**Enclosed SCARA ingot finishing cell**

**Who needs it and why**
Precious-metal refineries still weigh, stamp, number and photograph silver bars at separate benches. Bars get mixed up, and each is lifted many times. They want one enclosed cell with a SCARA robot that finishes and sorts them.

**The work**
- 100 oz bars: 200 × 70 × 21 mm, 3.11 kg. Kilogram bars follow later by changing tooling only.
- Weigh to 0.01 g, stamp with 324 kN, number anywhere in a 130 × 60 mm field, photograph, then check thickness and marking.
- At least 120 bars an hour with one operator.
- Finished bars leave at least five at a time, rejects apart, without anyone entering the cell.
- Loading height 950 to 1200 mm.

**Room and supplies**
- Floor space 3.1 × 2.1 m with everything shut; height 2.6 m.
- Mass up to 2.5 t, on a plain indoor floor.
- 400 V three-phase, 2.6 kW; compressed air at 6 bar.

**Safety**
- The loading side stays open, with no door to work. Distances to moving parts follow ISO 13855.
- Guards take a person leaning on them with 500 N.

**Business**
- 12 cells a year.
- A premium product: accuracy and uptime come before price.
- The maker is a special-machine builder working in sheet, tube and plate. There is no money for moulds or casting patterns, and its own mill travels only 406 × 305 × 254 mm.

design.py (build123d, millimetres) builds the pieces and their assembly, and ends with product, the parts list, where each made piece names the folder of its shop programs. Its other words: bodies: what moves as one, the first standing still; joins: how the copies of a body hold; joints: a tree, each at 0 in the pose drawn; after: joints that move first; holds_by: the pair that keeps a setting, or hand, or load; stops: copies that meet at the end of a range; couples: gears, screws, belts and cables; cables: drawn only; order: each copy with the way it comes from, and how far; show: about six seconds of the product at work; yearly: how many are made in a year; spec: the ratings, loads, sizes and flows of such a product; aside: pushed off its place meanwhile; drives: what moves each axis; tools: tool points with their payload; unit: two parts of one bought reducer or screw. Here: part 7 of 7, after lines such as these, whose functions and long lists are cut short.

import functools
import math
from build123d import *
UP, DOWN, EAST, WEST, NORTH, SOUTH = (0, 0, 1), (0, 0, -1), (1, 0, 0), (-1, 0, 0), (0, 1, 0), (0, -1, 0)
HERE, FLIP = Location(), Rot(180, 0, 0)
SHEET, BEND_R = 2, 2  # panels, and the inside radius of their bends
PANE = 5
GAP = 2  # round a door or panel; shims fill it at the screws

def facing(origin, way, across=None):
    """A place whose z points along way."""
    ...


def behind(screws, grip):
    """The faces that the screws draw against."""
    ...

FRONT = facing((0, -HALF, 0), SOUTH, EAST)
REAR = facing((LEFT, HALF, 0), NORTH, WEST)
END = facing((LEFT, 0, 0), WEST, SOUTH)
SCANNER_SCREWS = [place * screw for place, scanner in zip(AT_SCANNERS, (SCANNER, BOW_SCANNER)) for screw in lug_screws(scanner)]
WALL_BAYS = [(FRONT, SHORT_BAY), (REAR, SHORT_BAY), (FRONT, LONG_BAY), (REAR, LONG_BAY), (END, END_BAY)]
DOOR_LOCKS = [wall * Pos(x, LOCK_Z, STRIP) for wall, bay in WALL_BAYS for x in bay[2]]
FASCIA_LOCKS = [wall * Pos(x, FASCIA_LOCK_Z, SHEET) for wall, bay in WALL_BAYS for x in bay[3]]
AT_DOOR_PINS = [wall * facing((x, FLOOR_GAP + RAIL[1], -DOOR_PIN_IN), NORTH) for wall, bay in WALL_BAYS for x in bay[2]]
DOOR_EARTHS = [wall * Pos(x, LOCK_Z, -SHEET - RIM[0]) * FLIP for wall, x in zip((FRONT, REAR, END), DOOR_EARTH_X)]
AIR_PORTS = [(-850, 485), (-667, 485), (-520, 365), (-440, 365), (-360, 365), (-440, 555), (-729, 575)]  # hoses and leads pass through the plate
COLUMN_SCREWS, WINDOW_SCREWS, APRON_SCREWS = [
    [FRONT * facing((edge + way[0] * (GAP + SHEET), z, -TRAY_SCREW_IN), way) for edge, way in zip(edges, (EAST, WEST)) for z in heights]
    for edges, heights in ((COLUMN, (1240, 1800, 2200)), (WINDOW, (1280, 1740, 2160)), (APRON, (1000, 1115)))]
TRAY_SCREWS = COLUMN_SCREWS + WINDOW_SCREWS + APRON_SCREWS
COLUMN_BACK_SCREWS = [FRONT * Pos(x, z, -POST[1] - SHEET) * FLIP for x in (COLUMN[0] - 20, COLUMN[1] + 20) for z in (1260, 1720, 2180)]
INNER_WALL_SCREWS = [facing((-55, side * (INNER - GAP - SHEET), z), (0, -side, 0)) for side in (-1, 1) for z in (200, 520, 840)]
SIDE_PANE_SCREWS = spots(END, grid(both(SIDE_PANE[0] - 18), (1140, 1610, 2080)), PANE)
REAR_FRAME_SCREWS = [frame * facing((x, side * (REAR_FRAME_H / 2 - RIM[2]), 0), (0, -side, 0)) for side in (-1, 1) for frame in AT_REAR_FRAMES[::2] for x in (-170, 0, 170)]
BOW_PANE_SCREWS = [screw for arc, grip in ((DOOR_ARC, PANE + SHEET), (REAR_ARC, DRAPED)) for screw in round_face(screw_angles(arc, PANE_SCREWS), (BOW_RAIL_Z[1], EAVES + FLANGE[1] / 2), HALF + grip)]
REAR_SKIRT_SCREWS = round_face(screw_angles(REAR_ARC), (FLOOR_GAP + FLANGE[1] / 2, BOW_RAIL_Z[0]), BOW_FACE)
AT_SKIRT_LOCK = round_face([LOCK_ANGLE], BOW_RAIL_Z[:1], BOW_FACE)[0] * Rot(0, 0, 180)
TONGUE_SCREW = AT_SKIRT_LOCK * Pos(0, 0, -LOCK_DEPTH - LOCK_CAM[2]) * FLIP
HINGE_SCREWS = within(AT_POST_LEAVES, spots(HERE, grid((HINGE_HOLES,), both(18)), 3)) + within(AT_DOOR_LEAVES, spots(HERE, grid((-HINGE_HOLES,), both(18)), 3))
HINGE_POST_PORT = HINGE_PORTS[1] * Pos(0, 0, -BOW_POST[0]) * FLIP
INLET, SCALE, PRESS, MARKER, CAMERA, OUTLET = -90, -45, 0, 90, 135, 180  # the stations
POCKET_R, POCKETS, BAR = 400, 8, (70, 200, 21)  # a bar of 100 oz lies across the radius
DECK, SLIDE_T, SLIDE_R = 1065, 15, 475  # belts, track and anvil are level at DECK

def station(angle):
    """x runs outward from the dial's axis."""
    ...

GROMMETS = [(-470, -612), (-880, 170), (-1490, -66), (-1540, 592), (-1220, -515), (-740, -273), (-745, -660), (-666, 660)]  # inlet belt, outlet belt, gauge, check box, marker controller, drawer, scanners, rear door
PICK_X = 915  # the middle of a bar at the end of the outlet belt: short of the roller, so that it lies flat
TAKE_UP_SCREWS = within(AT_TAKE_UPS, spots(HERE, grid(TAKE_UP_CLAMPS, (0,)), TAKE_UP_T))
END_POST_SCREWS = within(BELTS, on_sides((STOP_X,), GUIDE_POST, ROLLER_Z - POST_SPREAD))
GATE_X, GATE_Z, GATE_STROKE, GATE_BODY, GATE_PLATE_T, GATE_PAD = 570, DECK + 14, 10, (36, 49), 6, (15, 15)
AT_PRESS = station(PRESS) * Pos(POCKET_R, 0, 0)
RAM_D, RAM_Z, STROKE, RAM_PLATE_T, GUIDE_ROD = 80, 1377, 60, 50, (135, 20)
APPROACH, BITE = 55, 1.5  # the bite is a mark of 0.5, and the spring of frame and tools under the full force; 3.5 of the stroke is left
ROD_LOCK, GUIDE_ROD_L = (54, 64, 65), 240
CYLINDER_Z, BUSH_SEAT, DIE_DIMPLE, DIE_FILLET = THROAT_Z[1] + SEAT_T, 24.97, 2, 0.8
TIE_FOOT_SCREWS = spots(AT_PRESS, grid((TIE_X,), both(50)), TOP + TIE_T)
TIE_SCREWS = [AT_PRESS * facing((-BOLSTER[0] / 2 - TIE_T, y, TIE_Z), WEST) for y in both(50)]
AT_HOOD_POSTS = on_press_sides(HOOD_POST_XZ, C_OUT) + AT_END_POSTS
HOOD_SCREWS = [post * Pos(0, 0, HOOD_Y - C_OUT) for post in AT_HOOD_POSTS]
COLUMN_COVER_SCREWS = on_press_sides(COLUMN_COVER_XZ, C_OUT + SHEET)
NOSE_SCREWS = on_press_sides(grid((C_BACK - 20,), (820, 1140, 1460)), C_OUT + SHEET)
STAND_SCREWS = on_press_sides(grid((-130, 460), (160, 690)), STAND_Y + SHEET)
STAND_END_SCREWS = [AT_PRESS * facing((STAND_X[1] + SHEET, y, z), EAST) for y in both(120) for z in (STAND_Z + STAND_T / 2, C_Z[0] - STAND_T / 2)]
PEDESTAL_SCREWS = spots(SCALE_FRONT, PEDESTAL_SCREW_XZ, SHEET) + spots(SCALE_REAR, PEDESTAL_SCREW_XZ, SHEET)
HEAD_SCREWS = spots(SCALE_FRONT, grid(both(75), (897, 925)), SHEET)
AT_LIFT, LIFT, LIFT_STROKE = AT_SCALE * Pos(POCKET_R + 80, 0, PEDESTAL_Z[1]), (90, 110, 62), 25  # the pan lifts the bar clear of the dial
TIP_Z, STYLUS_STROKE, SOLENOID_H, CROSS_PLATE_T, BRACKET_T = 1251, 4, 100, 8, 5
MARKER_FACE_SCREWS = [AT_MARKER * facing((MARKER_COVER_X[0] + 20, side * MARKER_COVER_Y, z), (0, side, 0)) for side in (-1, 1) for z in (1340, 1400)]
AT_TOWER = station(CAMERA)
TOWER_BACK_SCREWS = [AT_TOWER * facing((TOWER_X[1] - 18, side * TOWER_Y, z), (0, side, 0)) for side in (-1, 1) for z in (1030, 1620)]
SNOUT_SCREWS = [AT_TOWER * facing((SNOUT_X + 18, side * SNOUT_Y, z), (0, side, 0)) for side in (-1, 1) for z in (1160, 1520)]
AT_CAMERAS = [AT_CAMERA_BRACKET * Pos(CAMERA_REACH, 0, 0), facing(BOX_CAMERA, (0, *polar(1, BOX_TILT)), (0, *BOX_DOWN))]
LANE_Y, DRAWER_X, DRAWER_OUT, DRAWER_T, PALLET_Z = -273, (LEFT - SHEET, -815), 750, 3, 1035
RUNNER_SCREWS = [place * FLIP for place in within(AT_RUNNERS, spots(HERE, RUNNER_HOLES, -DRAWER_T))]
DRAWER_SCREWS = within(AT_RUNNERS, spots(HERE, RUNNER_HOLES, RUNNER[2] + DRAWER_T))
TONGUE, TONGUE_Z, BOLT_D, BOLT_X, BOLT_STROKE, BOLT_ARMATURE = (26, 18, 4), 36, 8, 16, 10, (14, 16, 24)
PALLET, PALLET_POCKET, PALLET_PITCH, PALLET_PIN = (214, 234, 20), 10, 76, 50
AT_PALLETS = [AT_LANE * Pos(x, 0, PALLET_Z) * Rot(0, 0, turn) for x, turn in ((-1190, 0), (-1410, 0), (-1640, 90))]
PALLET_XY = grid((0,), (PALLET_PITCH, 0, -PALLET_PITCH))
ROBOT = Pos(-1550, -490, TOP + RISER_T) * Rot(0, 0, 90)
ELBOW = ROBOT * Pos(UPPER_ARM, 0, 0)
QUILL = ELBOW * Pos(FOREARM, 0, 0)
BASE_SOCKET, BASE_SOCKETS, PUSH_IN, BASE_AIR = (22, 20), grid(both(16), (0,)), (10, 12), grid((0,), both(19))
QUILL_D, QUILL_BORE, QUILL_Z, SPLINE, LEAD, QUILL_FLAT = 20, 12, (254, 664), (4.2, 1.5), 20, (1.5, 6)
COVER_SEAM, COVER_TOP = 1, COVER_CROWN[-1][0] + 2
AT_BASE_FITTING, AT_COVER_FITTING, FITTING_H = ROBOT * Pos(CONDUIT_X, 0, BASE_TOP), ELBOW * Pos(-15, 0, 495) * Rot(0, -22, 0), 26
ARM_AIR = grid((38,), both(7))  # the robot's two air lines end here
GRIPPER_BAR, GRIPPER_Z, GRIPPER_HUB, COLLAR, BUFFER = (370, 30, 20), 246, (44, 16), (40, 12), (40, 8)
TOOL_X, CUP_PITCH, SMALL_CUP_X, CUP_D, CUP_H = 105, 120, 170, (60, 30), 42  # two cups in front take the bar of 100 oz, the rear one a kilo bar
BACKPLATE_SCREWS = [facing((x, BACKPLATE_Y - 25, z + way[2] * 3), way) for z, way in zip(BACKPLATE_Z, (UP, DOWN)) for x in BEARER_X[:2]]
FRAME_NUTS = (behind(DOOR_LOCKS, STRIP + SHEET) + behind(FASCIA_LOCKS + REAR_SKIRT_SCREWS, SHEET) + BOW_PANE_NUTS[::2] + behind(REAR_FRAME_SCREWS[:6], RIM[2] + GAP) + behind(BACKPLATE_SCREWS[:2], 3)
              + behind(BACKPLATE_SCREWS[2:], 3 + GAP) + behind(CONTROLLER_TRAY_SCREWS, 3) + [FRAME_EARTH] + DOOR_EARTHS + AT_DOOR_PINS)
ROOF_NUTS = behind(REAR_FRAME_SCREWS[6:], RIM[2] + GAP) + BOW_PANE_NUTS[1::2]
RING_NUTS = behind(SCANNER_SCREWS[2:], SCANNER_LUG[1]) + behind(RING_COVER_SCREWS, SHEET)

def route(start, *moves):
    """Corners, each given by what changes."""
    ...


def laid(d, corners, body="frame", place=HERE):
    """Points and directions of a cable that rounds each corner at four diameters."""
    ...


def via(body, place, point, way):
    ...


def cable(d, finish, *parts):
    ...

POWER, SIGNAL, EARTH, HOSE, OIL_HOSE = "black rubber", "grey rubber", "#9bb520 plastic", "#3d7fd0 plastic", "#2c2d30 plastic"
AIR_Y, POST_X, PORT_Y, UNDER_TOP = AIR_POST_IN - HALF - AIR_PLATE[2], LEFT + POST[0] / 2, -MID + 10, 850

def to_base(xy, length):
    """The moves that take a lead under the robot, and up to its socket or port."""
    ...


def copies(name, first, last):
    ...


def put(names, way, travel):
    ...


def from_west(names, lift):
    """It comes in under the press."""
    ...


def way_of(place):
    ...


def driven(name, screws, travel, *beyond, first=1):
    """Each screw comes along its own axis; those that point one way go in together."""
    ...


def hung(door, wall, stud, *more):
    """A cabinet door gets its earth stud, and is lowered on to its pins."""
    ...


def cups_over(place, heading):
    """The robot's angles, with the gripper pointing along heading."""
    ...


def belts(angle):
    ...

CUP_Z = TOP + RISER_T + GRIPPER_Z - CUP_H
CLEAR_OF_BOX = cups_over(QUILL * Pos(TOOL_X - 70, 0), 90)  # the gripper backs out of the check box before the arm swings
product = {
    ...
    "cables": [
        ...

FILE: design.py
        cable(10, HOSE, route((AIR_PORTS[4][0] - 4, AIR_Y, AIR_PORTS[4][1]), dict(y=-5), dict(z=760), dict(x=445), dict(z=1995), dict(y=-171), dict(z=1704))),  # press
        cable(8, HOSE, laid(8, route((189, -165, 1704), dict(z=1975), dict(y=-100), dict(x=-120), dict(y=-20), dict(x=-73)), "frame", AT_PRESS)),  # ram down
        cable(8, HOSE, laid(8, route((245, -165, 1704), dict(z=1990), dict(y=-100), dict(x=-135), dict(y=20), dict(z=1700), dict(x=-69)), "frame", AT_PRESS)),  # ram up
        cable(4, HOSE, laid(4, route((235, -165, 1704), dict(z=1960), dict(y=15), dict(z=CYLINDER_Z + 25), dict(x=GUIDE_ROD[0] + ROD_LOCK[0] / 2)), "frame", AT_PRESS)),  # opens the rod lock
        *[cable(d, OIL_HOSE, laid(d, route((x, -165, 1704), dict(z=1948), dict(y=-30), dict(z=z), dict(x=65)), "frame", AT_PRESS))
          for d, x, z in ((5, 176, 1660), (8, 164, 1735))],  # oil, to the pressure switch and from the reservoir
        *[cable(4, HOSE, route((AIR_PORTS[3][0] + 8, AIR_Y, AIR_PORTS[3][1] + side * 4), dict(y=GROMMETS[0][1] + side * 7), dict(x=GROMMETS[0][0] - side * 2), dict(z=1020), dict(x=-446 - side * 10, y=-570, z=1038), dict(z=GATE_Z - GATE_BODY[0] / 2)))
          for side in (-1, 1)],  # gate
        cable(4, HOSE, route((AIR_PORTS[1][0], AIR_Y - 4, AIR_PORTS[1][1] + 8), dict(y=-715), dict(x=AIR_PORTS[5][0], z=AIR_PORTS[5][1] - 7), dict(y=AIR_Y))),  # to the pressure switch
        cable(4, HOSE, route((AIR_PORTS[4][0] + 7, AIR_Y, AIR_PORTS[4][1]), dict(y=-274), dict(z=890), dict(x=-16), dict(x=18, y=-308))),  # scale lift up
        cable(4, HOSE, route((AIR_PORTS[4][0] + 3, AIR_Y, AIR_PORTS[4][1] - 8), dict(y=-265), dict(z=888), dict(x=-14), dict(x=23, y=-303))),  # scale lift down
        cable(4, HOSE, route((AIR_PORTS[4][0] + 3, AIR_Y, AIR_PORTS[4][1] + 8), dict(y=-680), dict(z=826), *to_base(BASE_AIR[0], PUSH_IN[1]))),  # vacuum, into the robot's air lines
        cable(4, HOSE, route((AIR_PORTS[4][0] - 2, AIR_Y, AIR_PORTS[4][1] + 10), dict(y=-680), dict(z=820), *to_base(BASE_AIR[1], PUSH_IN[1]))),
        cable(12, POWER, route((-1590, -160, 150), dict(x=-1735), *to_base(BASE_SOCKETS[0], BASE_SOCKET[1]))),  # the robot's motors, brakes and earth
        cable(8, SIGNAL, route((-1590, -190, 180), dict(x=-1720), *to_base(BASE_SOCKETS[1], BASE_SOCKET[1]))),  # its encoders
        cable(20, "#2c2d30 plastic", via("frame", AT_BASE_FITTING, (0, 0, 8), UP), via("frame", ROBOT, (-138, 0, 440), (0.2, 0, 1)), via("upper arm", ROBOT, (90, 0, 672), EAST),
              via("upper arm", ROBOT, (208, 0, 645), (1, 0, -0.5)), via("forearm", AT_COVER_FITTING, (0, 0, FITTING_H), DOWN)),  # the robot's own conduit
        *[cable(4, "clear", via("forearm", ELBOW, (*port, COVER_TOP), UP), via("forearm", ELBOW, (170, port[1], 770), EAST),
                laid(4, route((side * 2.5, 0, QUILL_Z[1] + 10), dict(z=GRIPPER_Z - 17), dict(x=side * (x - 16))), "quill", QUILL))
          for port, side, x in zip(ARM_AIR, (-1, 1), (SMALL_CUP_X, TOOL_X - CUP_PITCH / 2))],  # cups
        cable(4, "clear", laid(4, [(TOOL_X + side * (CUP_PITCH / 2 - 16), 0, GRIPPER_Z - 17) for side in (-1, 1)], "quill", QUILL)),
    ],
    "show": [
        {"move": {**CLEAR_OF_BOX, "dial": 15}, "seconds": 0.8},
        {"move": {**cups_over(station(OUTLET) * Pos(PICK_X, 0), 90), "dial": 45, "gate": 5}, "seconds": 1.6},
        {"move": {"lift": DECK + BAR[2] - CUP_Z, "ram": APPROACH + BITE, "scale lift": LIFT_STROKE, "marker z": TIP_Z - DECK - BAR[2] - 3}, "seconds": 0.9},
        {"move": {"lift": 0, "ram": 0, "marker x": 25, "marker y": 15, "stylus": STYLUS_STROKE}, "seconds": 0.7},
        {"move": {**cups_over(AT_PALLETS[0] * Pos(*PALLET_XY[2]), 180), "marker x": -25, "marker y": -15, "stylus": 0, "scale lift": 0, "gate": 0, **belts(190)}, "seconds": 0.8},
        {"move": {"lift": PALLET_Z + PALLET[2] - PALLET_POCKET + BAR[2] - CUP_Z, "marker z": 0, "marker x": 0, "marker y": 0, "gate": 5, **belts(400)}, "seconds": 0.9},
        {"move": {"lift": 0, **belts(520)}, "seconds": 0.5},
        {"move": {**CLEAR_OF_BOX}, "seconds": 0.9},
        {"move": {"shoulder": 0, "elbow": 0, "roll": 0}, "seconds": 0.4},
        {"move": {"drawer bolt": BOLT_STROKE}, "seconds": 0.2},
        {"move": {"drawer": DRAWER_OUT}, "seconds": 1.1},
        {"move": {"drawer": 0, "gate": 0}, "seconds": 1},
        {"move": {"drawer bolt": 0}, "seconds": 0.2},
    ],
    "spec": {"grams": 2100000, "size": [None, None, 2330], "volts": 400, "watts": 2600, "loads": [{"joint": "ram", "newtons": 324000}]},
    "order": [
        put(["Front post-1"], UP, 100), put(["End plinth-1"], WEST, 100), put(["Rear post-1"], NORTH, 100), put(["Plinth-1", "Plinth-2"], EAST, 100),
        put(["Short post-1"], EAST, 100), put(["Bow corner post-1"], EAST, 100), put(["Floor bearer-1", "Floor bearer-2"], UP, 100), put([*copies("Foot plate", 1, 6)], UP, 100),
        put(["Lock rail-1", "Lock rail-2"], UP, 100), put(["End lock rail-1"], UP, 100), put(["Front rail-1"], UP, 100), put(["Rear rail-1"], UP, 100),
        put(["End rail-1"], UP, 100), put([*copies("Bearer", 1, 3)], UP, 100), put(["Air post-1", "Air post-2"], NORTH, 100), put(["Post cap-4"], UP, 100), put(["Mid post-1"], UP, 100), put(["Transom-1"], SOUTH, 120),
        put(["Mullion-1"], UP, 100), put(["Floor ring-1"], EAST, 100), put(["Lock post-1"], UP, 100), put(["Hinge post-1"], UP, 100), put(["Door bow-1"], EAST, 100),
        put(["Door keeper-1"], NORTH, 60), put(["Post buffer-1"], (-0.4067, -0.9135, 0), 20),
        put(["Rear bow-1", "Rear bow-2"], (0.5, 0.866, 0), 100), put([*copies("Post cap", 1, 3)], UP, 100), put(["Jamb cap-1", "Jamb cap-2"], UP, 100),
        put(["Bow post cap-1", "Bow post cap-2"], UP, 100), put([*copies("Frame foot", 1, 6)], DOWN, 60), put([*copies("Foot nut", 1, 6)], UP, 45),
        *driven("Rivet nut M5", behind(INNER_WALL_SCREWS + TRAY_SCREWS, SHEET + GAP) + behind(COLUMN_BACK_SCREWS, SHEET) + behind(SIDE_PANE_SCREWS, PANE) + behind(HINGE_SCREWS[:4], 3), 14),
        *driven("Rivet nut M6", FRAME_NUTS[:-len(AT_DOOR_PINS)], 150), put([*copies("Rivet nut M8", 1, 12)], UP, 17), put([*copies("Rivet nut M5", 154, 157)], SOUTH, 14), put([*copies("Rivet nut M5", 158, 163)], WEST, 14), put([*copies("Rivet nut M5", 184, 185)], UP, 14),
        *[{"put": copies(name, first + 2 * k, first + 2 * k + 1), "path": [[0, 0, 20], [150 * v for v in way_of(wall)]]} for name, first in (("Rivet nut M6", 49), ("Door pin", 1))
          for k, (wall, _) in enumerate(WALL_BAYS)], *driven("Earth screw", DOOR_EARTHS, 150, first=6),
        {"group": "curved door", "steps": [
            put(["Door skirt-1"], EAST, 150), put(["Door rib-1", "Door rib-2"], WEST, 100), *driven("Rivet nut M5", behind(HINGE_SCREWS[4:], 3), 14, first=150),
            put(["Cam lock-1", "Lock plug-1"], way_of(AT_SKIRT_LOCK), 40), put(["Lock nut-1"], way_of(TONGUE_SCREW), 40),
        ]},
        put(["@curved door"], EAST, 150), put(["Post leaf-1", "Door leaf-1"], (0.9135, 0.4067, 0), 30), put(["Post leaf-2", "Door leaf-2"], (0.9135, 0.4067, 0), 30),
        *driven("Panel screw", HINGE_SCREWS, 18, first=51), put(["Lock tongue-1"], way_of(TONGUE_SCREW), 20), put(["Button screw M4x12-3"], way_of(TONGUE_SCREW), 14),
        {"group": "robot controller", "steps": [
            put(["Controller tray-1"], UP, 20), put([*copies("Rivet nut M5", 39, 42)], UP, 14), put(["Robot controller-1"], UP, 150), put([*copies("Panel screw", 1, 4)], UP, 20),
        ]},
        {"put": ["@robot controller"], "path": [[0, 0, 200], [0, -900, 0]]}, {"put": [*copies("Button screw M6x16", 1, 4)], "path": [[0, 0, 200], [0, -900, 0]]},
        {"group": "backplate", "steps": [
            put(["Backplate-1"], UP, 150), put([*copies("Rivet nut M5", 43, 48)], SOUTH, 14), put(["Rivet nut M6-59"], SOUTH, 15), put(["Earth screw-1"], SOUTH, 16),
            put([*copies("DIN rail", 1, 3)], SOUTH, 20), put([*copies("Panel screw", 5, 10)], SOUTH, 20), put(["Main breaker-1"], EAST, 560), put(["Branch breaker-1"], EAST, 560),
            put(["Contactor-1"], EAST, 560), put(["Contactor-2"], EAST, 560), put(["Branch breaker-2"], EAST, 560), put(["Branch breaker-3"], EAST, 560),
            put(["Safety relay-1"], EAST, 560), put(["Power supply-1"], EAST, 560), put(["Contactor-3"], EAST, 560), put(["Inverter-1"], EAST, 560), put(["PLC-1"], EAST, 560), put(["Network switch-1"], EAST, 560),
            put(["Belt driver-1"], EAST, 560), put(["Belt driver-2"], EAST, 560), put(["Terminals-1"], EAST, 560),
        ]},
        {"put": ["@backplate"], "path": [[1120, 0, 0], [0, 420, 0], [500, 0, 0], [0, 0, 2300]]}, put(["Shim-23", "Shim-24"], SOUTH, 40), *driven("Cap screw M6x16", BACKPLATE_SCREWS, 20), put(["Earth screw-2"], UP, 16),
        put(["Inner wall-1"], EAST, 110), put([*copies("Shim", 1, 6)], EAST, 70), *driven("Panel screw", INNER_WALL_SCREWS, 20, first=11), put([*copies("Grommet", 1, 3)], EAST, 20),
        put(["Grommet-4", "Grommet-5"], EAST, 20), put(["Grommet-6"], SOUTH, 20), put(["Grommet-15"], way_of(HINGE_POST_PORT), 20),
        {"group": "dial drive", "steps": [
            put(["Indexer-1", "Indexer flange-1", "Indexer cam-1"], UP, 150), put(["Dial gearmotor-1", "Dial gearmotor shaft-1"], NORTH, 130),
            put([*copies("Gearmotor screw", 1, 4)], NORTH, 124), put(["Cam set screw-1"], UP, 12), put([*copies("Dowel", 1, 3)], UP, 30), put(["Worktop-1"], UP, 40), put([*copies("Indexer screw", 1, 4)], UP, 39),
            put(["Earth screw-3"], DOWN, 16),
        ]},
        put(["@dial drive"], UP, 1750), put([*copies("Countersunk screw M8x30", 1, 12)], UP, 34), put([*copies("Grommet", 7, 14)], UP, 30), put(["Dowel-10", "Dowel-11"], UP, 30),
        {"group": "press", "steps": [
            put(["Stand foot plate-1"], UP, 40), put([*copies("Stand leg", 1, 4)], UP, 150), put(["Stand top-1"], UP, 40), put(["Rear C plate-1"], UP, 150),
            put(["Press bed-1"], SOUTH, 150), put(["Head plate-1"], SOUTH, 150), put(["Back plate-1"], SOUTH, 150), put(["Front C plate-1"], SOUTH, 70),
            put([*copies("Foot nut", 7, 10)], DOWN, 40), put([*copies("Press foot", 1, 4)], DOWN, 50), put(["Guide bush-1"], DOWN, 50), put(["Dowel-4", "Dowel-5"], UP, 460), put(["Press cylinder-1", "Ram-1"], UP, 560),
            {"put": [*copies("Cylinder screw", 1, 8)], "path": [[0, 0, -160], [0, -400, 0]]},
            {"group": "ram plate", "steps": [
                    put(["Ram plate-1"], UP, 70), put(["Bar sensor-1"], DOWN, 30), put(["Bar sensor screw-1", "Bar sensor screw-2"], DOWN, 24),
                ]},
            {"put": ["@ram plate"], "path": [[0, 0, -15], [-450, 0, 0]]}, put(["Guide rod-1"], UP, 820), {"put": ["Guide rod screw-1"], "path": [[0, 0, -75], [-450, 0, 0]]},
            put(["Rod lock-1"], UP, 710), put([*copies("Rod lock screw", 1, 4)], UP, 730), {"put": ["Holder flange-1"], "path": [[0, 0, -12], [0, 300, 0]]},
            {"put": [*copies("Holder screw", 1, 4)], "path": [[0, 0, -245], [0, -400, 0]]},
            {"group": "die holder", "steps": [put(["Die holder-1"], UP, 20), put(["Holder lock nut-1"], UP, 70)]}, put(["@die holder"], DOWN, 45), put(["Die-1"], DOWN, 45), put(["Stripper-1"], DOWN, 25), put(["Die knob-1"], SOUTH, 60), put(["Bolster-1"], WEST, 260),
            put([*copies("Bolster screw", 1, 4)], DOWN, 74), put(["Anvil-1"], WEST, 130), {"put": ["Cap screw M6x25-1", "Cap screw M6x25-2"], "path": [[0, 0, 40], [0, -400, 0]]},
            put(["Column nose-1"], EAST, 150), *driven("Button screw M6x12", NOSE_SCREWS, 16), put(["Column cover-1"], SOUTH, 20), put(["Column cover-2"], NORTH, 20),
            *driven("Button screw M6x12", COLUMN_COVER_SCREWS, 16, first=7), *driven("Hood post", AT_HOOD_POSTS, 20),
            {"group": "hood", "steps": [
                    put(["Hood front-1"], SOUTH, 20), put(["Hood nose-1"], EAST, 150), put(["Hood rear-1"], NORTH, 20), put(["Front band-1"], SOUTH, 20),
                    put(["Rear band-1"], NORTH, 20), put(["Nose band-1"], EAST, 150),
                ]},
            put(["@hood"], UP, 680), put(["Hood end-1"], WEST, 20), put(["Hood washer-1"], SOUTH, 20), *driven("Hood screw", HOOD_SCREWS, 16), put(["Oil block-1"], SOUTH, 90), put([*copies("Cap screw M6x25", 3, 6)], SOUTH, 29),
            put(["Stand panel-1"], SOUTH, 20), put(["Stand panel-2"], NORTH, 20), put(["Stand band-1"], SOUTH, 20), put(["Stand band-2"], NORTH, 20),
            put(["Panel lock-1", "Panel lock-2"], SOUTH, 40), put(["Panel lock-3", "Panel lock-4"], NORTH, 40), put(["Recessed pull-1", "Recessed pull-2"], SOUTH, 40),
            put(["Recessed pull-3", "Recessed pull-4"], NORTH, 40), put(["Stand end-1"], EAST, 20), *driven("Button screw M6x12", STAND_SCREWS + STAND_END_SCREWS, 16, first=19),
            put(["Earth screw-4"], DOWN, 16),
        ]},
        put(["@press"], UP, 2300), put(["Press tie-1"], UP, 120), *driven("Tie screw", TIE_FOOT_SCREWS + TIE_SCREWS, 24),

        {"group": "scale", "steps": [
            put(["Pedestal foot plate-1"], UP, 40), put(["Pedestal side-1", "Pedestal side-2"], UP, 150), put(["Pedestal top-1"], UP, 20), put(["Scale cover bracket-1"], UP, 90),
            *driven("Rivet nut M5", behind(PEDESTAL_SCREWS + HEAD_SCREWS, SHEET), 14, first=49), put(["Earth screw-5"], UP, 16),
            put(["Stay pin-1", "Stay pin-2"], UP, 20), *[{"put": [f"Cap screw M8x25-{k}"], "path": [[0, 0, -30], [aside, aside, 0], [250, -250, 0]]} for k, aside in ((16, 40), (17, -40))], put([*copies("Scale foot nut", 1, 4)], DOWN, 40),
            put(["Scale foot-1", "Scale foot-2", "Rear scale foot-1", "Rear scale foot-2"], DOWN, 50), put(["Scale lift-1", "Scale lift table-1"], UP, 90),
            {"put": [*copies("Cap screw M6x25", 19, 22)], "path": [[0, 0, -30], [200, -200, 0]]}, put(["Weigh cell-1"], UP, 110), put([*copies("Cap screw M5x16", 1, 4)], UP, 20),
            put(["Scale arm-1"], UP, 20), put(["Cap screw M5x16-5", "Cap screw M5x16-6"], UP, 20), put(["Pan post-1", "Pan post-2"], UP, 30), put(["Scale pan-1"], UP, 40),
            put(["Pan screw-1", "Pan screw-2"], DOWN, 49),
            put(["Pedestal lower cover-1"], (0.7071, -0.7071, 0), 20), put(["Pedestal upper cover-1"], (0.7071, -0.7071, 0), 20),
            put(["Pedestal rear cover-1"], (-0.7071, 0.7071, 0), 20), *driven("Black panel screw", PEDESTAL_SCREWS, 16),
            {"group": "scale cover", "steps": [
                    put(["Scale cover-1"], UP, 150), put(["Scale cheek-1", "Scale cheek-2"], UP, 150), put(["Name plate-1"], (0.7071, -0.7071, 0), 20),
                ]},
            put(["@scale cover"], UP, 240), put([*copies("Black panel screw", 21, 24)], (0.7071, -0.7071, 0), 16),
        ]},
        put(["@scale"], UP, 2300), {"put": ["Scale stay-1"], "path": [[0, 0, 20], [-140, 140, 0], [-300, 0, 0], [0, 0, 1300]]}, put([*copies("Cap screw M8x25", 18, 20)], UP, 29), put([*copies("Standoff", 1, 5)], UP, 20),
        from_west(["Slide plate-1"], 22), put([*copies("Slide plate screw", 1, 5)], UP, 114), from_west([*copies("Countersunk screw M8x30", 13, 16)], 45), from_west(["Track-1"], 10),
        from_west([*copies("Countersunk screw M4x16", 1, 8)], 25), from_west([*copies("Guide ring", 1, 5)], 10), from_west([*copies("Guide knob", 1, 20)], 55), put(["Dial hub-1"], UP, 110),
        put([*copies("Hub screw", 1, 4)], UP, 44), put([*copies("Dial dowel", 1, 2)], UP, 40),
        {"group": "dial plate", "steps": [
            put(["Dial-1"], UP, 30), put([*copies("Magnet", 1, 16)], UP, 30),
            {"group": "insert 1", "steps": [
                    put(["Insert-1"], UP, 30), put(["Keeper screw-1", "Keeper screw-2"], DOWN, 16),
                ]}, put(["@insert 1"], UP, 30),
            {"group": "insert 2", "steps": [
                    put(["Insert-2"], UP, 30), put(["Keeper screw-3", "Keeper screw-4"], DOWN, 16),
                ]}, put(["@insert 2"], UP, 30),
            {"group": "insert 3", "steps": [
                    put(["Insert-3"], UP, 30), put(["Keeper screw-5", "Keeper screw-6"], DOWN, 16),
                ]}, put(["@insert 3"], UP, 30),
            {"group": "insert 4", "steps": [
                    put(["Insert-4"], UP, 30), put(["Keeper screw-7", "Keeper screw-8"], DOWN, 16),
                ]}, put(["@insert 4"], UP, 30),
            {"group": "insert 5", "steps": [
                    put(["Insert-5"], UP, 30), put(["Keeper screw-9", "Keeper screw-10"], DOWN, 16),
                ]}, put(["@insert 5"], UP, 30),
            {"group": "insert 6", "steps": [
                    put(["Insert-6"], UP, 30), put(["Keeper screw-11", "Keeper screw-12"], DOWN, 16),
                ]}, put(["@insert 6"], UP, 30),
            {"group": "insert 7", "steps": [
                    put(["Insert-7"], UP, 30), put(["Keeper screw-13", "Keeper screw-14"], DOWN, 16),
                ]}, put(["@insert 7"], UP, 30),
            {"group": "insert 8", "steps": [
                    put(["Insert-8"], UP, 30), put(["Keeper screw-15", "Keeper screw-16"], DOWN, 16),
                ]}, put(["@insert 8"], UP, 30),
            put([*copies("Bow handle", 1, 4)], UP, 60), put(["Dial pin-1"], UP, 20), put(["Index plate-1"], UP, 20), put([*copies("Countersunk screw M6x30", 1, 9)], DOWN, 34),
        ]},
        from_west(["@dial plate"], 40), put([*copies("Dial knob", 1, 4)], UP, 70),
        {"group": "conveyor 1", "steps": [
            put(["Belt bed-1"], UP, 60), put([*copies("Rivet nut M5", 73, 75)], WEST, 14), put([*copies("Rivet nut M5", 76, 78)], EAST, 14), put(["Nose roller-1"], UP, 60),
            put(["Drive roller-1"], UP, 60), put(["Conveyor belt-1"], EAST, 240), put(["Belt bearing inner ring-1", "Belt bearing outer ring-1"], WEST, 100),
            put(["Belt bearing inner ring-2", "Belt bearing outer ring-2"], EAST, 100), put(["Belt bearing inner ring-5", "Belt bearing outer ring-5"], WEST, 100),
            put(["Belt bearing inner ring-6", "Belt bearing outer ring-6"], EAST, 100), put(["Side plate-1"], WEST, 100), put(["Side plate-2"], EAST, 100),
            put(["Take-up block-1"], WEST, 100), put(["Take-up block-2"], EAST, 30), *driven("Cap screw M6x25", TAKE_UP_SCREWS[:4], 29, first=23),
            put([*copies("Cap screw M5x25", 6, 8)], WEST, 29), put([*copies("Cap screw M5x25", 9, 11)], EAST, 29), put(["Belt bracket-1", "Belt bracket-2"], WEST, 60),
            put(["Belt bracket-3", "Belt bracket-4"], EAST, 60), put(["Cap screw M6x16-5", "Cap screw M6x16-6"], WEST, 20), put(["Cap screw M6x16-7", "Cap screw M6x16-8"], EAST, 20),
            put([*copies("Guide post", 1, 6)], UP, 100), put([*copies("Cap screw M6x25", 7, 9)], WEST, 29), put([*copies("Cap screw M6x25", 10, 12)], EAST, 29),
            put(["Belt gearmotor-1", "Belt gearmotor shaft-1"], WEST, 90), put(["Cap screw M5x70-1", "Cap screw M5x70-2"], WEST, 74), put(["Roller set screw-1"], DOWN, 12),
            *driven("Cap screw M6x25", END_POST_SCREWS[:2], 29, first=31), put(["Cap screw M5x25-1", "Cap screw M5x25-2"], SOUTH, 35), put(["Gate plate-1"], WEST, 20),
            put(["Cap screw M6x16-21", "Cap screw M6x16-22"], WEST, 20), put(["Gate cylinder-1", "Gate rod-1"], WEST, 40), put(["Cap screw M4x55-1", "Cap screw M4x55-2"], WEST, 59),
            put(["Gate guide-1", "Side guide-1"], UP, 60), put(["Gate pad-1"], EAST, 40), put([*copies("Bridge", 1, 3)], UP, 20), put([*copies("Side guide screw", 1, 4)], UP, 24),
            put([*copies("Bridge knob", 1, 6)], UP, 25),
        ]},
        put(["@conveyor 1"], SOUTH, 150),
        {"group": "conveyor 2", "steps": [
            put(["Belt bed-2"], UP, 60), put([*copies("Rivet nut M5", 79, 81)], NORTH, 14), put([*copies("Rivet nut M5", 82, 84)], SOUTH, 14), put(["Nose roller-2"], UP, 60),
            put(["Drive roller-2"], UP, 60), put(["Conveyor belt-2"], SOUTH, 240), put(["Belt bearing inner ring-3", "Belt bearing outer ring-3"], NORTH, 100),
            put(["Belt bearing inner ring-4", "Belt bearing outer ring-4"], SOUTH, 100), put(["Belt bearing inner ring-7", "Belt bearing outer ring-7"], NORTH, 100),
            put(["Belt bearing inner ring-8", "Belt bearing outer ring-8"], SOUTH, 100), put(["Side plate-3"], NORTH, 100), put(["Side plate-4"], SOUTH, 100),
            put(["Take-up block-3"], NORTH, 100), put(["Take-up block-4"], SOUTH, 30), *driven("Cap screw M6x25", TAKE_UP_SCREWS[4:], 29, first=27),
            put([*copies("Cap screw M5x25", 12, 14)], NORTH, 29), put([*copies("Cap screw M5x25", 15, 17)], SOUTH, 29), put(["Belt bracket-5", "Belt bracket-6"], NORTH, 60),
            put(["Belt bracket-7", "Belt bracket-8"], SOUTH, 60), put(["Cap screw M6x16-9", "Cap screw M6x16-10"], NORTH, 20), put(["Cap screw M6x16-11", "Cap screw M6x16-12"], SOUTH, 20),
            put([*copies("Guide post", 7, 12)], UP, 100), put([*copies("Cap screw M6x25", 13, 15)], NORTH, 29), put([*copies("Cap screw M6x25", 16, 18)], SOUTH, 29),
            put(["Belt gearmotor-2", "Belt gearmotor shaft-2"], NORTH, 90), put(["Cap screw M5x70-3", "Cap screw M5x70-4"], NORTH, 74), put(["Roller set screw-2"], DOWN, 12),
            *driven("Cap screw M6x25", END_POST_SCREWS[2:], 29, first=33), put(["Cap screw M5x25-3", "Cap screw M5x25-4"], WEST, 35),
            put(["Side guide-2", "Side guide-3"], UP, 60), put([*copies("Bridge", 4, 6)], UP, 20), put([*copies("Side guide screw", 5, 8)], UP, 24),
            put([*copies("Bridge knob", 7, 12)], UP, 25),
        ]},
        put(["@conveyor 2"], WEST, 150), put([*copies("Cap screw M6x16", 13, 20)], UP, 20), put(["Stop pad-1"], WEST, 80), put(["Countersunk screw M4x16-9", "Countersunk screw M4x16-10"], UP, 20),
        put(["Sensor arm-1"], UP, 20), put(["Cap screw M3x16-1", "Cap screw M3x16-2"], UP, 16), put(["Bar sensor-2", "Bar sensor-3"], UP, 30), put([*copies("Bar sensor screw", 3, 6)], UP, 24),
        {"group": "marker", "steps": [
            put(["Marker foot-1"], UP, 30), put(["Marker column-1"], UP, 150), put(["Marker Z slide-1", "Marker Z carriage-1"], SOUTH, 60),
            put([*copies("Z slide screw", 1, 4)], SOUTH, 44), put(["Marker bracket-1"], SOUTH, 40), put([*copies("Cap screw M6x16", 23, 26)], SOUTH, 20),
            put(["Marker Y slide-1", "Marker Y carriage-1"], DOWN, 60), put([*copies("Y slide screw", 1, 4)], DOWN, 26), put(["Cross plate-1"], DOWN, 20),
            put([*copies("Countersunk screw M4x16", 11, 14)], DOWN, 20), put(["Marker X slide-1", "Marker X carriage-1"], DOWN, 60), put([*copies("X slide screw", 1, 4)], DOWN, 29),
            put(["Stylus solenoid-1", "Stylus-1"], DOWN, 20), put([*copies("Cap screw M4x14", 1, 4)], DOWN, 18), put(["Marker cover-1"], UP, 120),
            put([*copies("Button screw M5x8", 1, 4)], UP, 12),
            {"group": "marker face", "steps": [
                    put(["Marker face-1"], SOUTH, 50), *driven("Rivet nut M5", behind(MARKER_FACE_SCREWS, SHEET), 14, first=85),
                ]},
            put(["@marker face"], SOUTH, 50), *driven("Panel screw", MARKER_FACE_SCREWS, 20, first=17),
        ]},
        put(["@marker"], UP, 1300), put([*copies("Cap screw M8x25", 1, 4)], UP, 29),
        {"group": "camera tower", "steps": [
            put(["Tower foot-1"], UP, 20), put(["Tower-1"], UP, 150), put(["Snout side-1", "Snout side-2"], (0.7071, -0.7071, 0), 150),
            put(["Snout lid-1"], (0.3395, -0.3395, 0.8772), 20), put(["Tower top-1"], UP, 20),
            {"group": "tower camera", "steps": [
                    put(["Camera bracket-1"], UP, 60), put(["Rivet nut M5-89", "Rivet nut M5-90"], (-0.7071, 0.7071, 0), 14), put(["Camera-1"], DOWN, 110),
                    put(["Cap screw M4x10-1", "Cap screw M4x10-2"], UP, 14),
                ]},
            put(["@tower camera"], DOWN, 400), put(["Panel screw-21", "Panel screw-22"], (-0.7071, 0.7071, 0), 20),
        ]},
        put(["@camera tower"], UP, 1300), {"put": [*copies("Cap screw M8x25", 5, 8)], "path": [[0, 0, 34], [-160, 160, 0], [0, 0, 1400]]},
        {"group": "tower back", "steps": [
            put(["Tower back-1"], (-0.7071, 0.7071, 0), 45), *driven("Rivet nut M5", behind(TOWER_BACK_SCREWS, SHEET), 14, first=91),
        ]},
        put(["@tower back"], (-0.7071, 0.7071, 0), 45), *driven("Black panel screw", TOWER_BACK_SCREWS, 16, first=25),
        {"group": "snout front", "steps": [put(["Snout front-1"], UP, 20), *driven("Rivet nut M5", SNOUT_SCREWS, 14, first=170)]},
        put(["@snout front"], way_of(AT_TOWER * facing((0, 0, 0), WEST)), 40), *driven("Black panel screw", SNOUT_SCREWS, 16, first=29), put(["Box rail-1", "Box rail-2"], UP, 60),
        put([*copies("Rivet nut M5", 95, 98)], UP, 14), put([*copies("Cap screw M6x16", 27, 30)], UP, 58),
        {"group": "check box", "steps": [
            put(["Box hood-1"], UP, 150), put(["Box window side-1"], EAST, 20), put(["Box side-1"], WEST, 20),
            {"group": "box camera", "steps": [
                    put(["Box camera bracket-1"], NORTH, 60), put(["Rivet nut M5-99", "Rivet nut M5-100"], UP, 14), put(["Camera-2"], way_of(AT_CAMERAS[1] * FLIP), 110),
                    put(["Cap screw M4x10-3", "Cap screw M4x10-4"], way_of(AT_CAMERAS[1]), 14),
                ]},
            put(["@box camera"], DOWN, 400), put(["Panel screw-23", "Panel screw-24"], UP, 20),
        ]},
        put(["@check box"], UP, 1300), put([*copies("Panel screw", 25, 28)], UP, 20), put([*copies("Nest stud", 1, 8)], UP, 29), put([*copies("Nest leg", 1, 4), *copies("Short nest leg", 1, 4)], UP, 140),
        put(["Nest-1", "Nest-2"], UP, 30), put([*copies("Countersunk screw M6x30", 10, 17)], UP, 34), put([*copies("Fence", 1, 4)], UP, 30), put([*copies("Cap screw M5x20", 1, 8)], UP, 24),
        {"group": "gauge", "steps": [
            put(["Gauge post-1"], UP, 150), put(["Thickness sensor-1"], DOWN, 90), put(["Cap screw M4x10-5", "Cap screw M4x10-6"], UP, 16),
        ]},
        put(["@gauge"], UP, 300), put(["Cap screw M6x16-31", "Cap screw M6x16-32"], UP, 20),
        {"group": "runners", "steps": [
            put(["Drawer channel-1"], UP, 70), put(["Fixed runner-1", "Moving runner-1"], SOUTH, 30), put(["Fixed runner-2", "Moving runner-2"], NORTH, 30), *driven("Button screw M5x8", RUNNER_SCREWS, 12, first=5),
        ]},
        put(["@runners"], UP, 1300), put([*copies("Cap screw M6x16", 33, 38)], UP, 80),
        put(["Guard switch-1", "Guard bolt-1"], UP, 70), put(["Guard switch-2", "Guard bolt-2"], UP, 70), put([*copies("Cap screw M5x70", 5, 8)], UP, 74),
        {"group": "drawer", "steps": [
            put(["Drawer-1"], UP, 70), put(["Drawer front-1"], WEST, 20), put(["Drawer back-1"], UP, 20), put([*copies("Rivet nut M6", 74, 79)], UP, 15), put([*copies("Cap screw M6x16", 39, 44)], UP, 16),
            put(["Bow handle-5"], WEST, 20), put(["Button screw M6x16-5", "Button screw M6x16-6"], EAST, 20), put(["Guard key-1"], DOWN, 70), put(["Button screw M5x10-7", "Button screw M5x10-8"], UP, 14),
        ]},
        {"put": ["@drawer"], "path": [[-TONGUE[0] - 4, 0, 0], [0, 0, 1300]], "aside": {"Guard bolt-1": [0, 0, -BOLT_STROKE]}}, *driven("Button screw M5x10", DRAWER_SCREWS, 14),
        {"group": "marker controller", "steps": [
            put(["Marker controller-1", "Marker keyboard-1"], UP, 130), put(["Controller shelf-1"], DOWN, 80),
        ]},
        put(["@marker controller"], SOUTH, 260), put([*copies("Button screw M6x12", 31, 34)], UP, 16), put([*copies("Button screw M5x10", 9, 12)], DOWN, 14),
        {"group": "operator panel", "steps": [
            put(["Control plate-1"], SOUTH, 20), put(["Touch screen-1"], SOUTH, 70), put([*copies("Cap screw M3x8", 1, 4)], NORTH, 12),
            put(["White button-1", "White button-2"], SOUTH, 80), put(["Blue button-1"], SOUTH, 80), put([*copies("Selector switch", 1, 3)], SOUTH, 90),
            put(["Stop label-1"], SOUTH, 20), put(["Emergency stop-1"], SOUTH, 100), put([*copies("Button nut", 1, 7)], NORTH, 60), put(["Bezel-1"], SOUTH, 50), put(["Column panel-1"], NORTH, 70),
            put([*copies("Cap screw M5x16", 7, 10)], NORTH, 20),
        ]},
        put(["@operator panel"], SOUTH, 80), put([*copies("Shim", 7, 12)], NORTH, 90), *driven("Panel screw", COLUMN_SCREWS, 20, first=29), put(["Column back-1"], NORTH, 20),
        put(["Apron-1"], SOUTH, 60), put([*copies("Shim", 19, 22)], NORTH, 90),
        *driven("Panel screw", APRON_SCREWS + COLUMN_BACK_SCREWS, 20, (0, 120, 0), (0, 0, 1400), first=35), put(["Signal lamp-1"], SOUTH, 30),
        put(["Button screw M4x12-1", "Button screw M4x12-2"], SOUTH, 16), put(["Window panel-1"], SOUTH, 60), put([*copies("Shim", 13, 18)], SOUTH, 40), *driven("Panel screw", WINDOW_SCREWS, 20, (0, 150, 0), (0, 0, 1400), first=45),
        put([*copies("Rivet nut M5", 101, 112)], SOUTH, 14),
        {"group": "riser", "steps": [put(["Riser-1"], UP, 60), put(["Dowel-6", "Dowel-7"], DOWN, 30), put(["Dowel-8", "Dowel-9"], UP, 30)]},
        put(["@riser"], UP, 1300),
        {"group": "robot", "steps": [
            put(["Robot base-1", "Upper arm-1", "Forearm-1", *copies("Conduit fitting", 1, 2), "Spline nut-1", "Screw nut-1", "Quill-1", *copies("Quill buffer", 1, 2)], UP, 150),
            put(["Gripper hub-1"], DOWN, 40), put(["Cap screw M5x25-5"], SOUTH, 42),
            {"group": "gripper", "steps": [
                    put(["Gripper bar-1"], UP, 40), put(["Tee stem-1", "Cup stem-1", "Cup stem-2"], DOWN, 30), put(["Large cup-1", "Large cup-2", "Small cup-1"], DOWN, 20),
                ]},
            put(["@gripper"], DOWN, 40), put(["Gripper screw-1", "Gripper screw-2"], DOWN, 39),
        ]},
        put(["@robot"], UP, 1300), put([*copies("Robot bolt", 1, 4)], UP, 79),
        {"put": [*copies("Pallet", 1, 3)], "path": [[0, 0, 60], [-800, 0, 0]]}, put(["Silver bar-1", "Silver bar-2"], UP, 40),
        {"group": "roof", "steps": [
            put(["Front flange-1"], UP, 100), put(["End flange-1"], UP, 100), put(["Rear flange-1"], UP, 100), put(["Roof ring-1"], UP, 100), put(["Stub-1"], DOWN, 100), put(["Stub tab-1", "Stub tab-2"], DOWN, 100),
            put(["Front rim-1"], UP, 100), put(["End rim-1"], UP, 100), put(["Rear rim-1"], UP, 100), put(["Rim bow-1"], UP, 100), put(["Roof beam-1"], UP, 100),
            put(["Roof bar-1", "Roof bar-2"], UP, 100), put(["Bow bar-1", "Bow bar-2"], UP, 100), put([*copies("Rivet nut M5", 113, 137)], UP, 14),
            put([*copies("Rivet nut M5", 164, 169)], WEST, 14), *driven("Rivet nut M6", ROOF_NUTS, 15, first=60), put(["Scanner tab-1"], NORTH, 30), *driven("Rivet nut M5", RING_NUTS, 14, first=186),
            put(["Safety scanner-1", "Bow safety scanner-1"], DOWN, 120), *driven("Panel screw", SCANNER_SCREWS, 20, first=71),
        ]},
        put(["@roof"], UP, 150), put([*copies("Cap screw M8x25", 9, 15)], UP, 45), put(["Ring cover-1", "Ring cover-2"], UP, 20), put([*copies("Black panel screw", 33, 36)], UP, 16),
        put(["Window pane-1"], SOUTH, 20), put(["Window frame-1"], SOUTH, 20),
        put([*copies("Window screw", 1, 12)], SOUTH, 22),
        {"group": "rear frame 1", "steps": [
            put(["Stile-1", "Stile-2"], NORTH, 60), put(["Frame rail-1", "Frame rail-2"], NORTH, 60),
        ]},
        put(["@rear frame 1"], NORTH, 60),
        {"group": "rear frame 2", "steps": [
            put(["Door stile-3", "Stile-3"], NORTH, 60), put(["Frame rail-5", "Frame rail-6"], NORTH, 60),
        ]},
        put(["@rear frame 2"], NORTH, 60), put([*copies("Shim", 25, 36)], NORTH, 40), *driven("Cap screw M6x16", REAR_FRAME_SCREWS, 58, first=45),
        put([*copies("Rivet nut M5", 138, 141), *copies("Rivet nut M5", 146, 149), *copies("Rivet nut M5", 174, 177)], NORTH, 14), put(["Rear pane-1", "Rear pane-3"], NORTH, 20),
        put([*copies("Pane screw", 1, 4), *copies("Pane screw", 9, 12)], NORTH, 20), put(["Side pane-1"], WEST, 60), put([*copies("Pane screw", 13, 30)], WEST, 20),
        {"group": "rear door", "steps": [
            put(["Door stile-1", "Door stile-2"], NORTH, 60), put(["Frame rail-3", "Frame rail-4"], NORTH, 60), put([*copies("Rivet nut M5", 142, 145), *copies("Rivet nut M5", 178, 181)], NORTH, 14),
            put([*copies("Rivet nut M5", 182, 183)], SOUTH, 14), put(["Rear pane-2"], NORTH, 20), put([*copies("Pane screw", 5, 8)], NORTH, 20), put(["Bow handle-6"], NORTH, 20),
            put(["Cap screw M6x16-57", "Cap screw M6x16-58"], SOUTH, 58), put(["Guard key-2"], SOUTH, 20), put(["Cap screw M5x25-18", "Cap screw M5x25-19"], SOUTH, 40),
        ]},
        {**put(["@rear door"], NORTH, 120), "aside": {"Guard bolt-2": [0, 0, -BOLT_STROKE]}}, put(["Post leaf-3", "Door leaf-3"], NORTH, 30), put(["Post leaf-4", "Door leaf-4"], NORTH, 30),
        put([*copies("Panel screw", 63, 70)], NORTH, 20),
        put([*copies("Roof pane", 1, 3)], UP, 20), put(["Half-round pane-1"], UP, 20), put([*copies("Pane screw", 31, 55)], UP, 20),
        put(["Rear skirt-1"], (0.5, 0.866, 0), 150), *driven("Button screw M6x16", REAR_SKIRT_SCREWS, 18, first=7), put(["Door pane-1"], EAST, 150), put(["Pane frame-1"], EAST, 150),
        put(["Rear bow pane-1"], (0.5, 0.866, 0), 150), *driven("Bow pane screw", BOW_PANE_SCREWS, 22),
        {"group": "air plate", "steps": [
            put(["Air plate-1"], SOUTH, 20), put(["Air unit-1", "Shut-off knob-1", "Water trap-1", "Silencer-1"], SOUTH, 90), put(["Valve manifold-1", "Valve coils-1"], SOUTH, 80),
            put(["Air switch-1"], SOUTH, 60), put([*copies("Button screw M5x8", 11, 16)], SOUTH, 14),
        ]},
        put(["@air plate"], SOUTH, 130), put([*copies("Panel screw", 59, 62)], SOUTH, 70),
        *hung("Short door-1", FRONT, 1), *hung("Short door-2", REAR, 2), *hung("Air door-1", FRONT, 3, put(["Air frame-1"], NORTH, 20), put([*copies("Air frame screw", 1, 10)], SOUTH, 10)),
        *hung("Long door-1", REAR, 4), *hung("End door-1", END, 5),
        put(["Short upper strip-1"], SOUTH, 20), put(["Short upper strip-2"], NORTH, 20), put(["Short lower strip-1"], SOUTH, 20), put(["Short lower strip-2"], NORTH, 20),
        put(["Short sill-1"], (0, -0.9867, -0.1625), 60), put(["Short sill-2"], (0, 0.9867, -0.1625), 60), put(["Short fascia-1"], SOUTH, 20), put(["Short fascia-2"], NORTH, 20),
        put(["Long upper strip-1"], SOUTH, 20), put(["Long upper strip-2"], NORTH, 20), put(["Long lower strip-1"], SOUTH, 20), put(["Long lower strip-2"], NORTH, 20),
        put(["Long sill-1"], (0, -0.9867, -0.1625), 60), put(["Long sill-2"], (0, 0.9867, -0.1625), 60), put(["Long fascia-1"], SOUTH, 20), put(["Long fascia-2"], NORTH, 20),
        put(["End upper strip-1"], WEST, 20), put(["End lower strip-1"], WEST, 20), put(["End sill-1"], (-0.9867, 0, -0.1625), 60),
        *driven("Panel lock", DOOR_LOCKS + FASCIA_LOCKS, 24, first=5), put(["Isolator-1"], WEST, 120), put(["Mains gland-1"], DOWN, 15), put([*copies("Button screw M4x12", 4, 6)], WEST, 16),
    ],
}
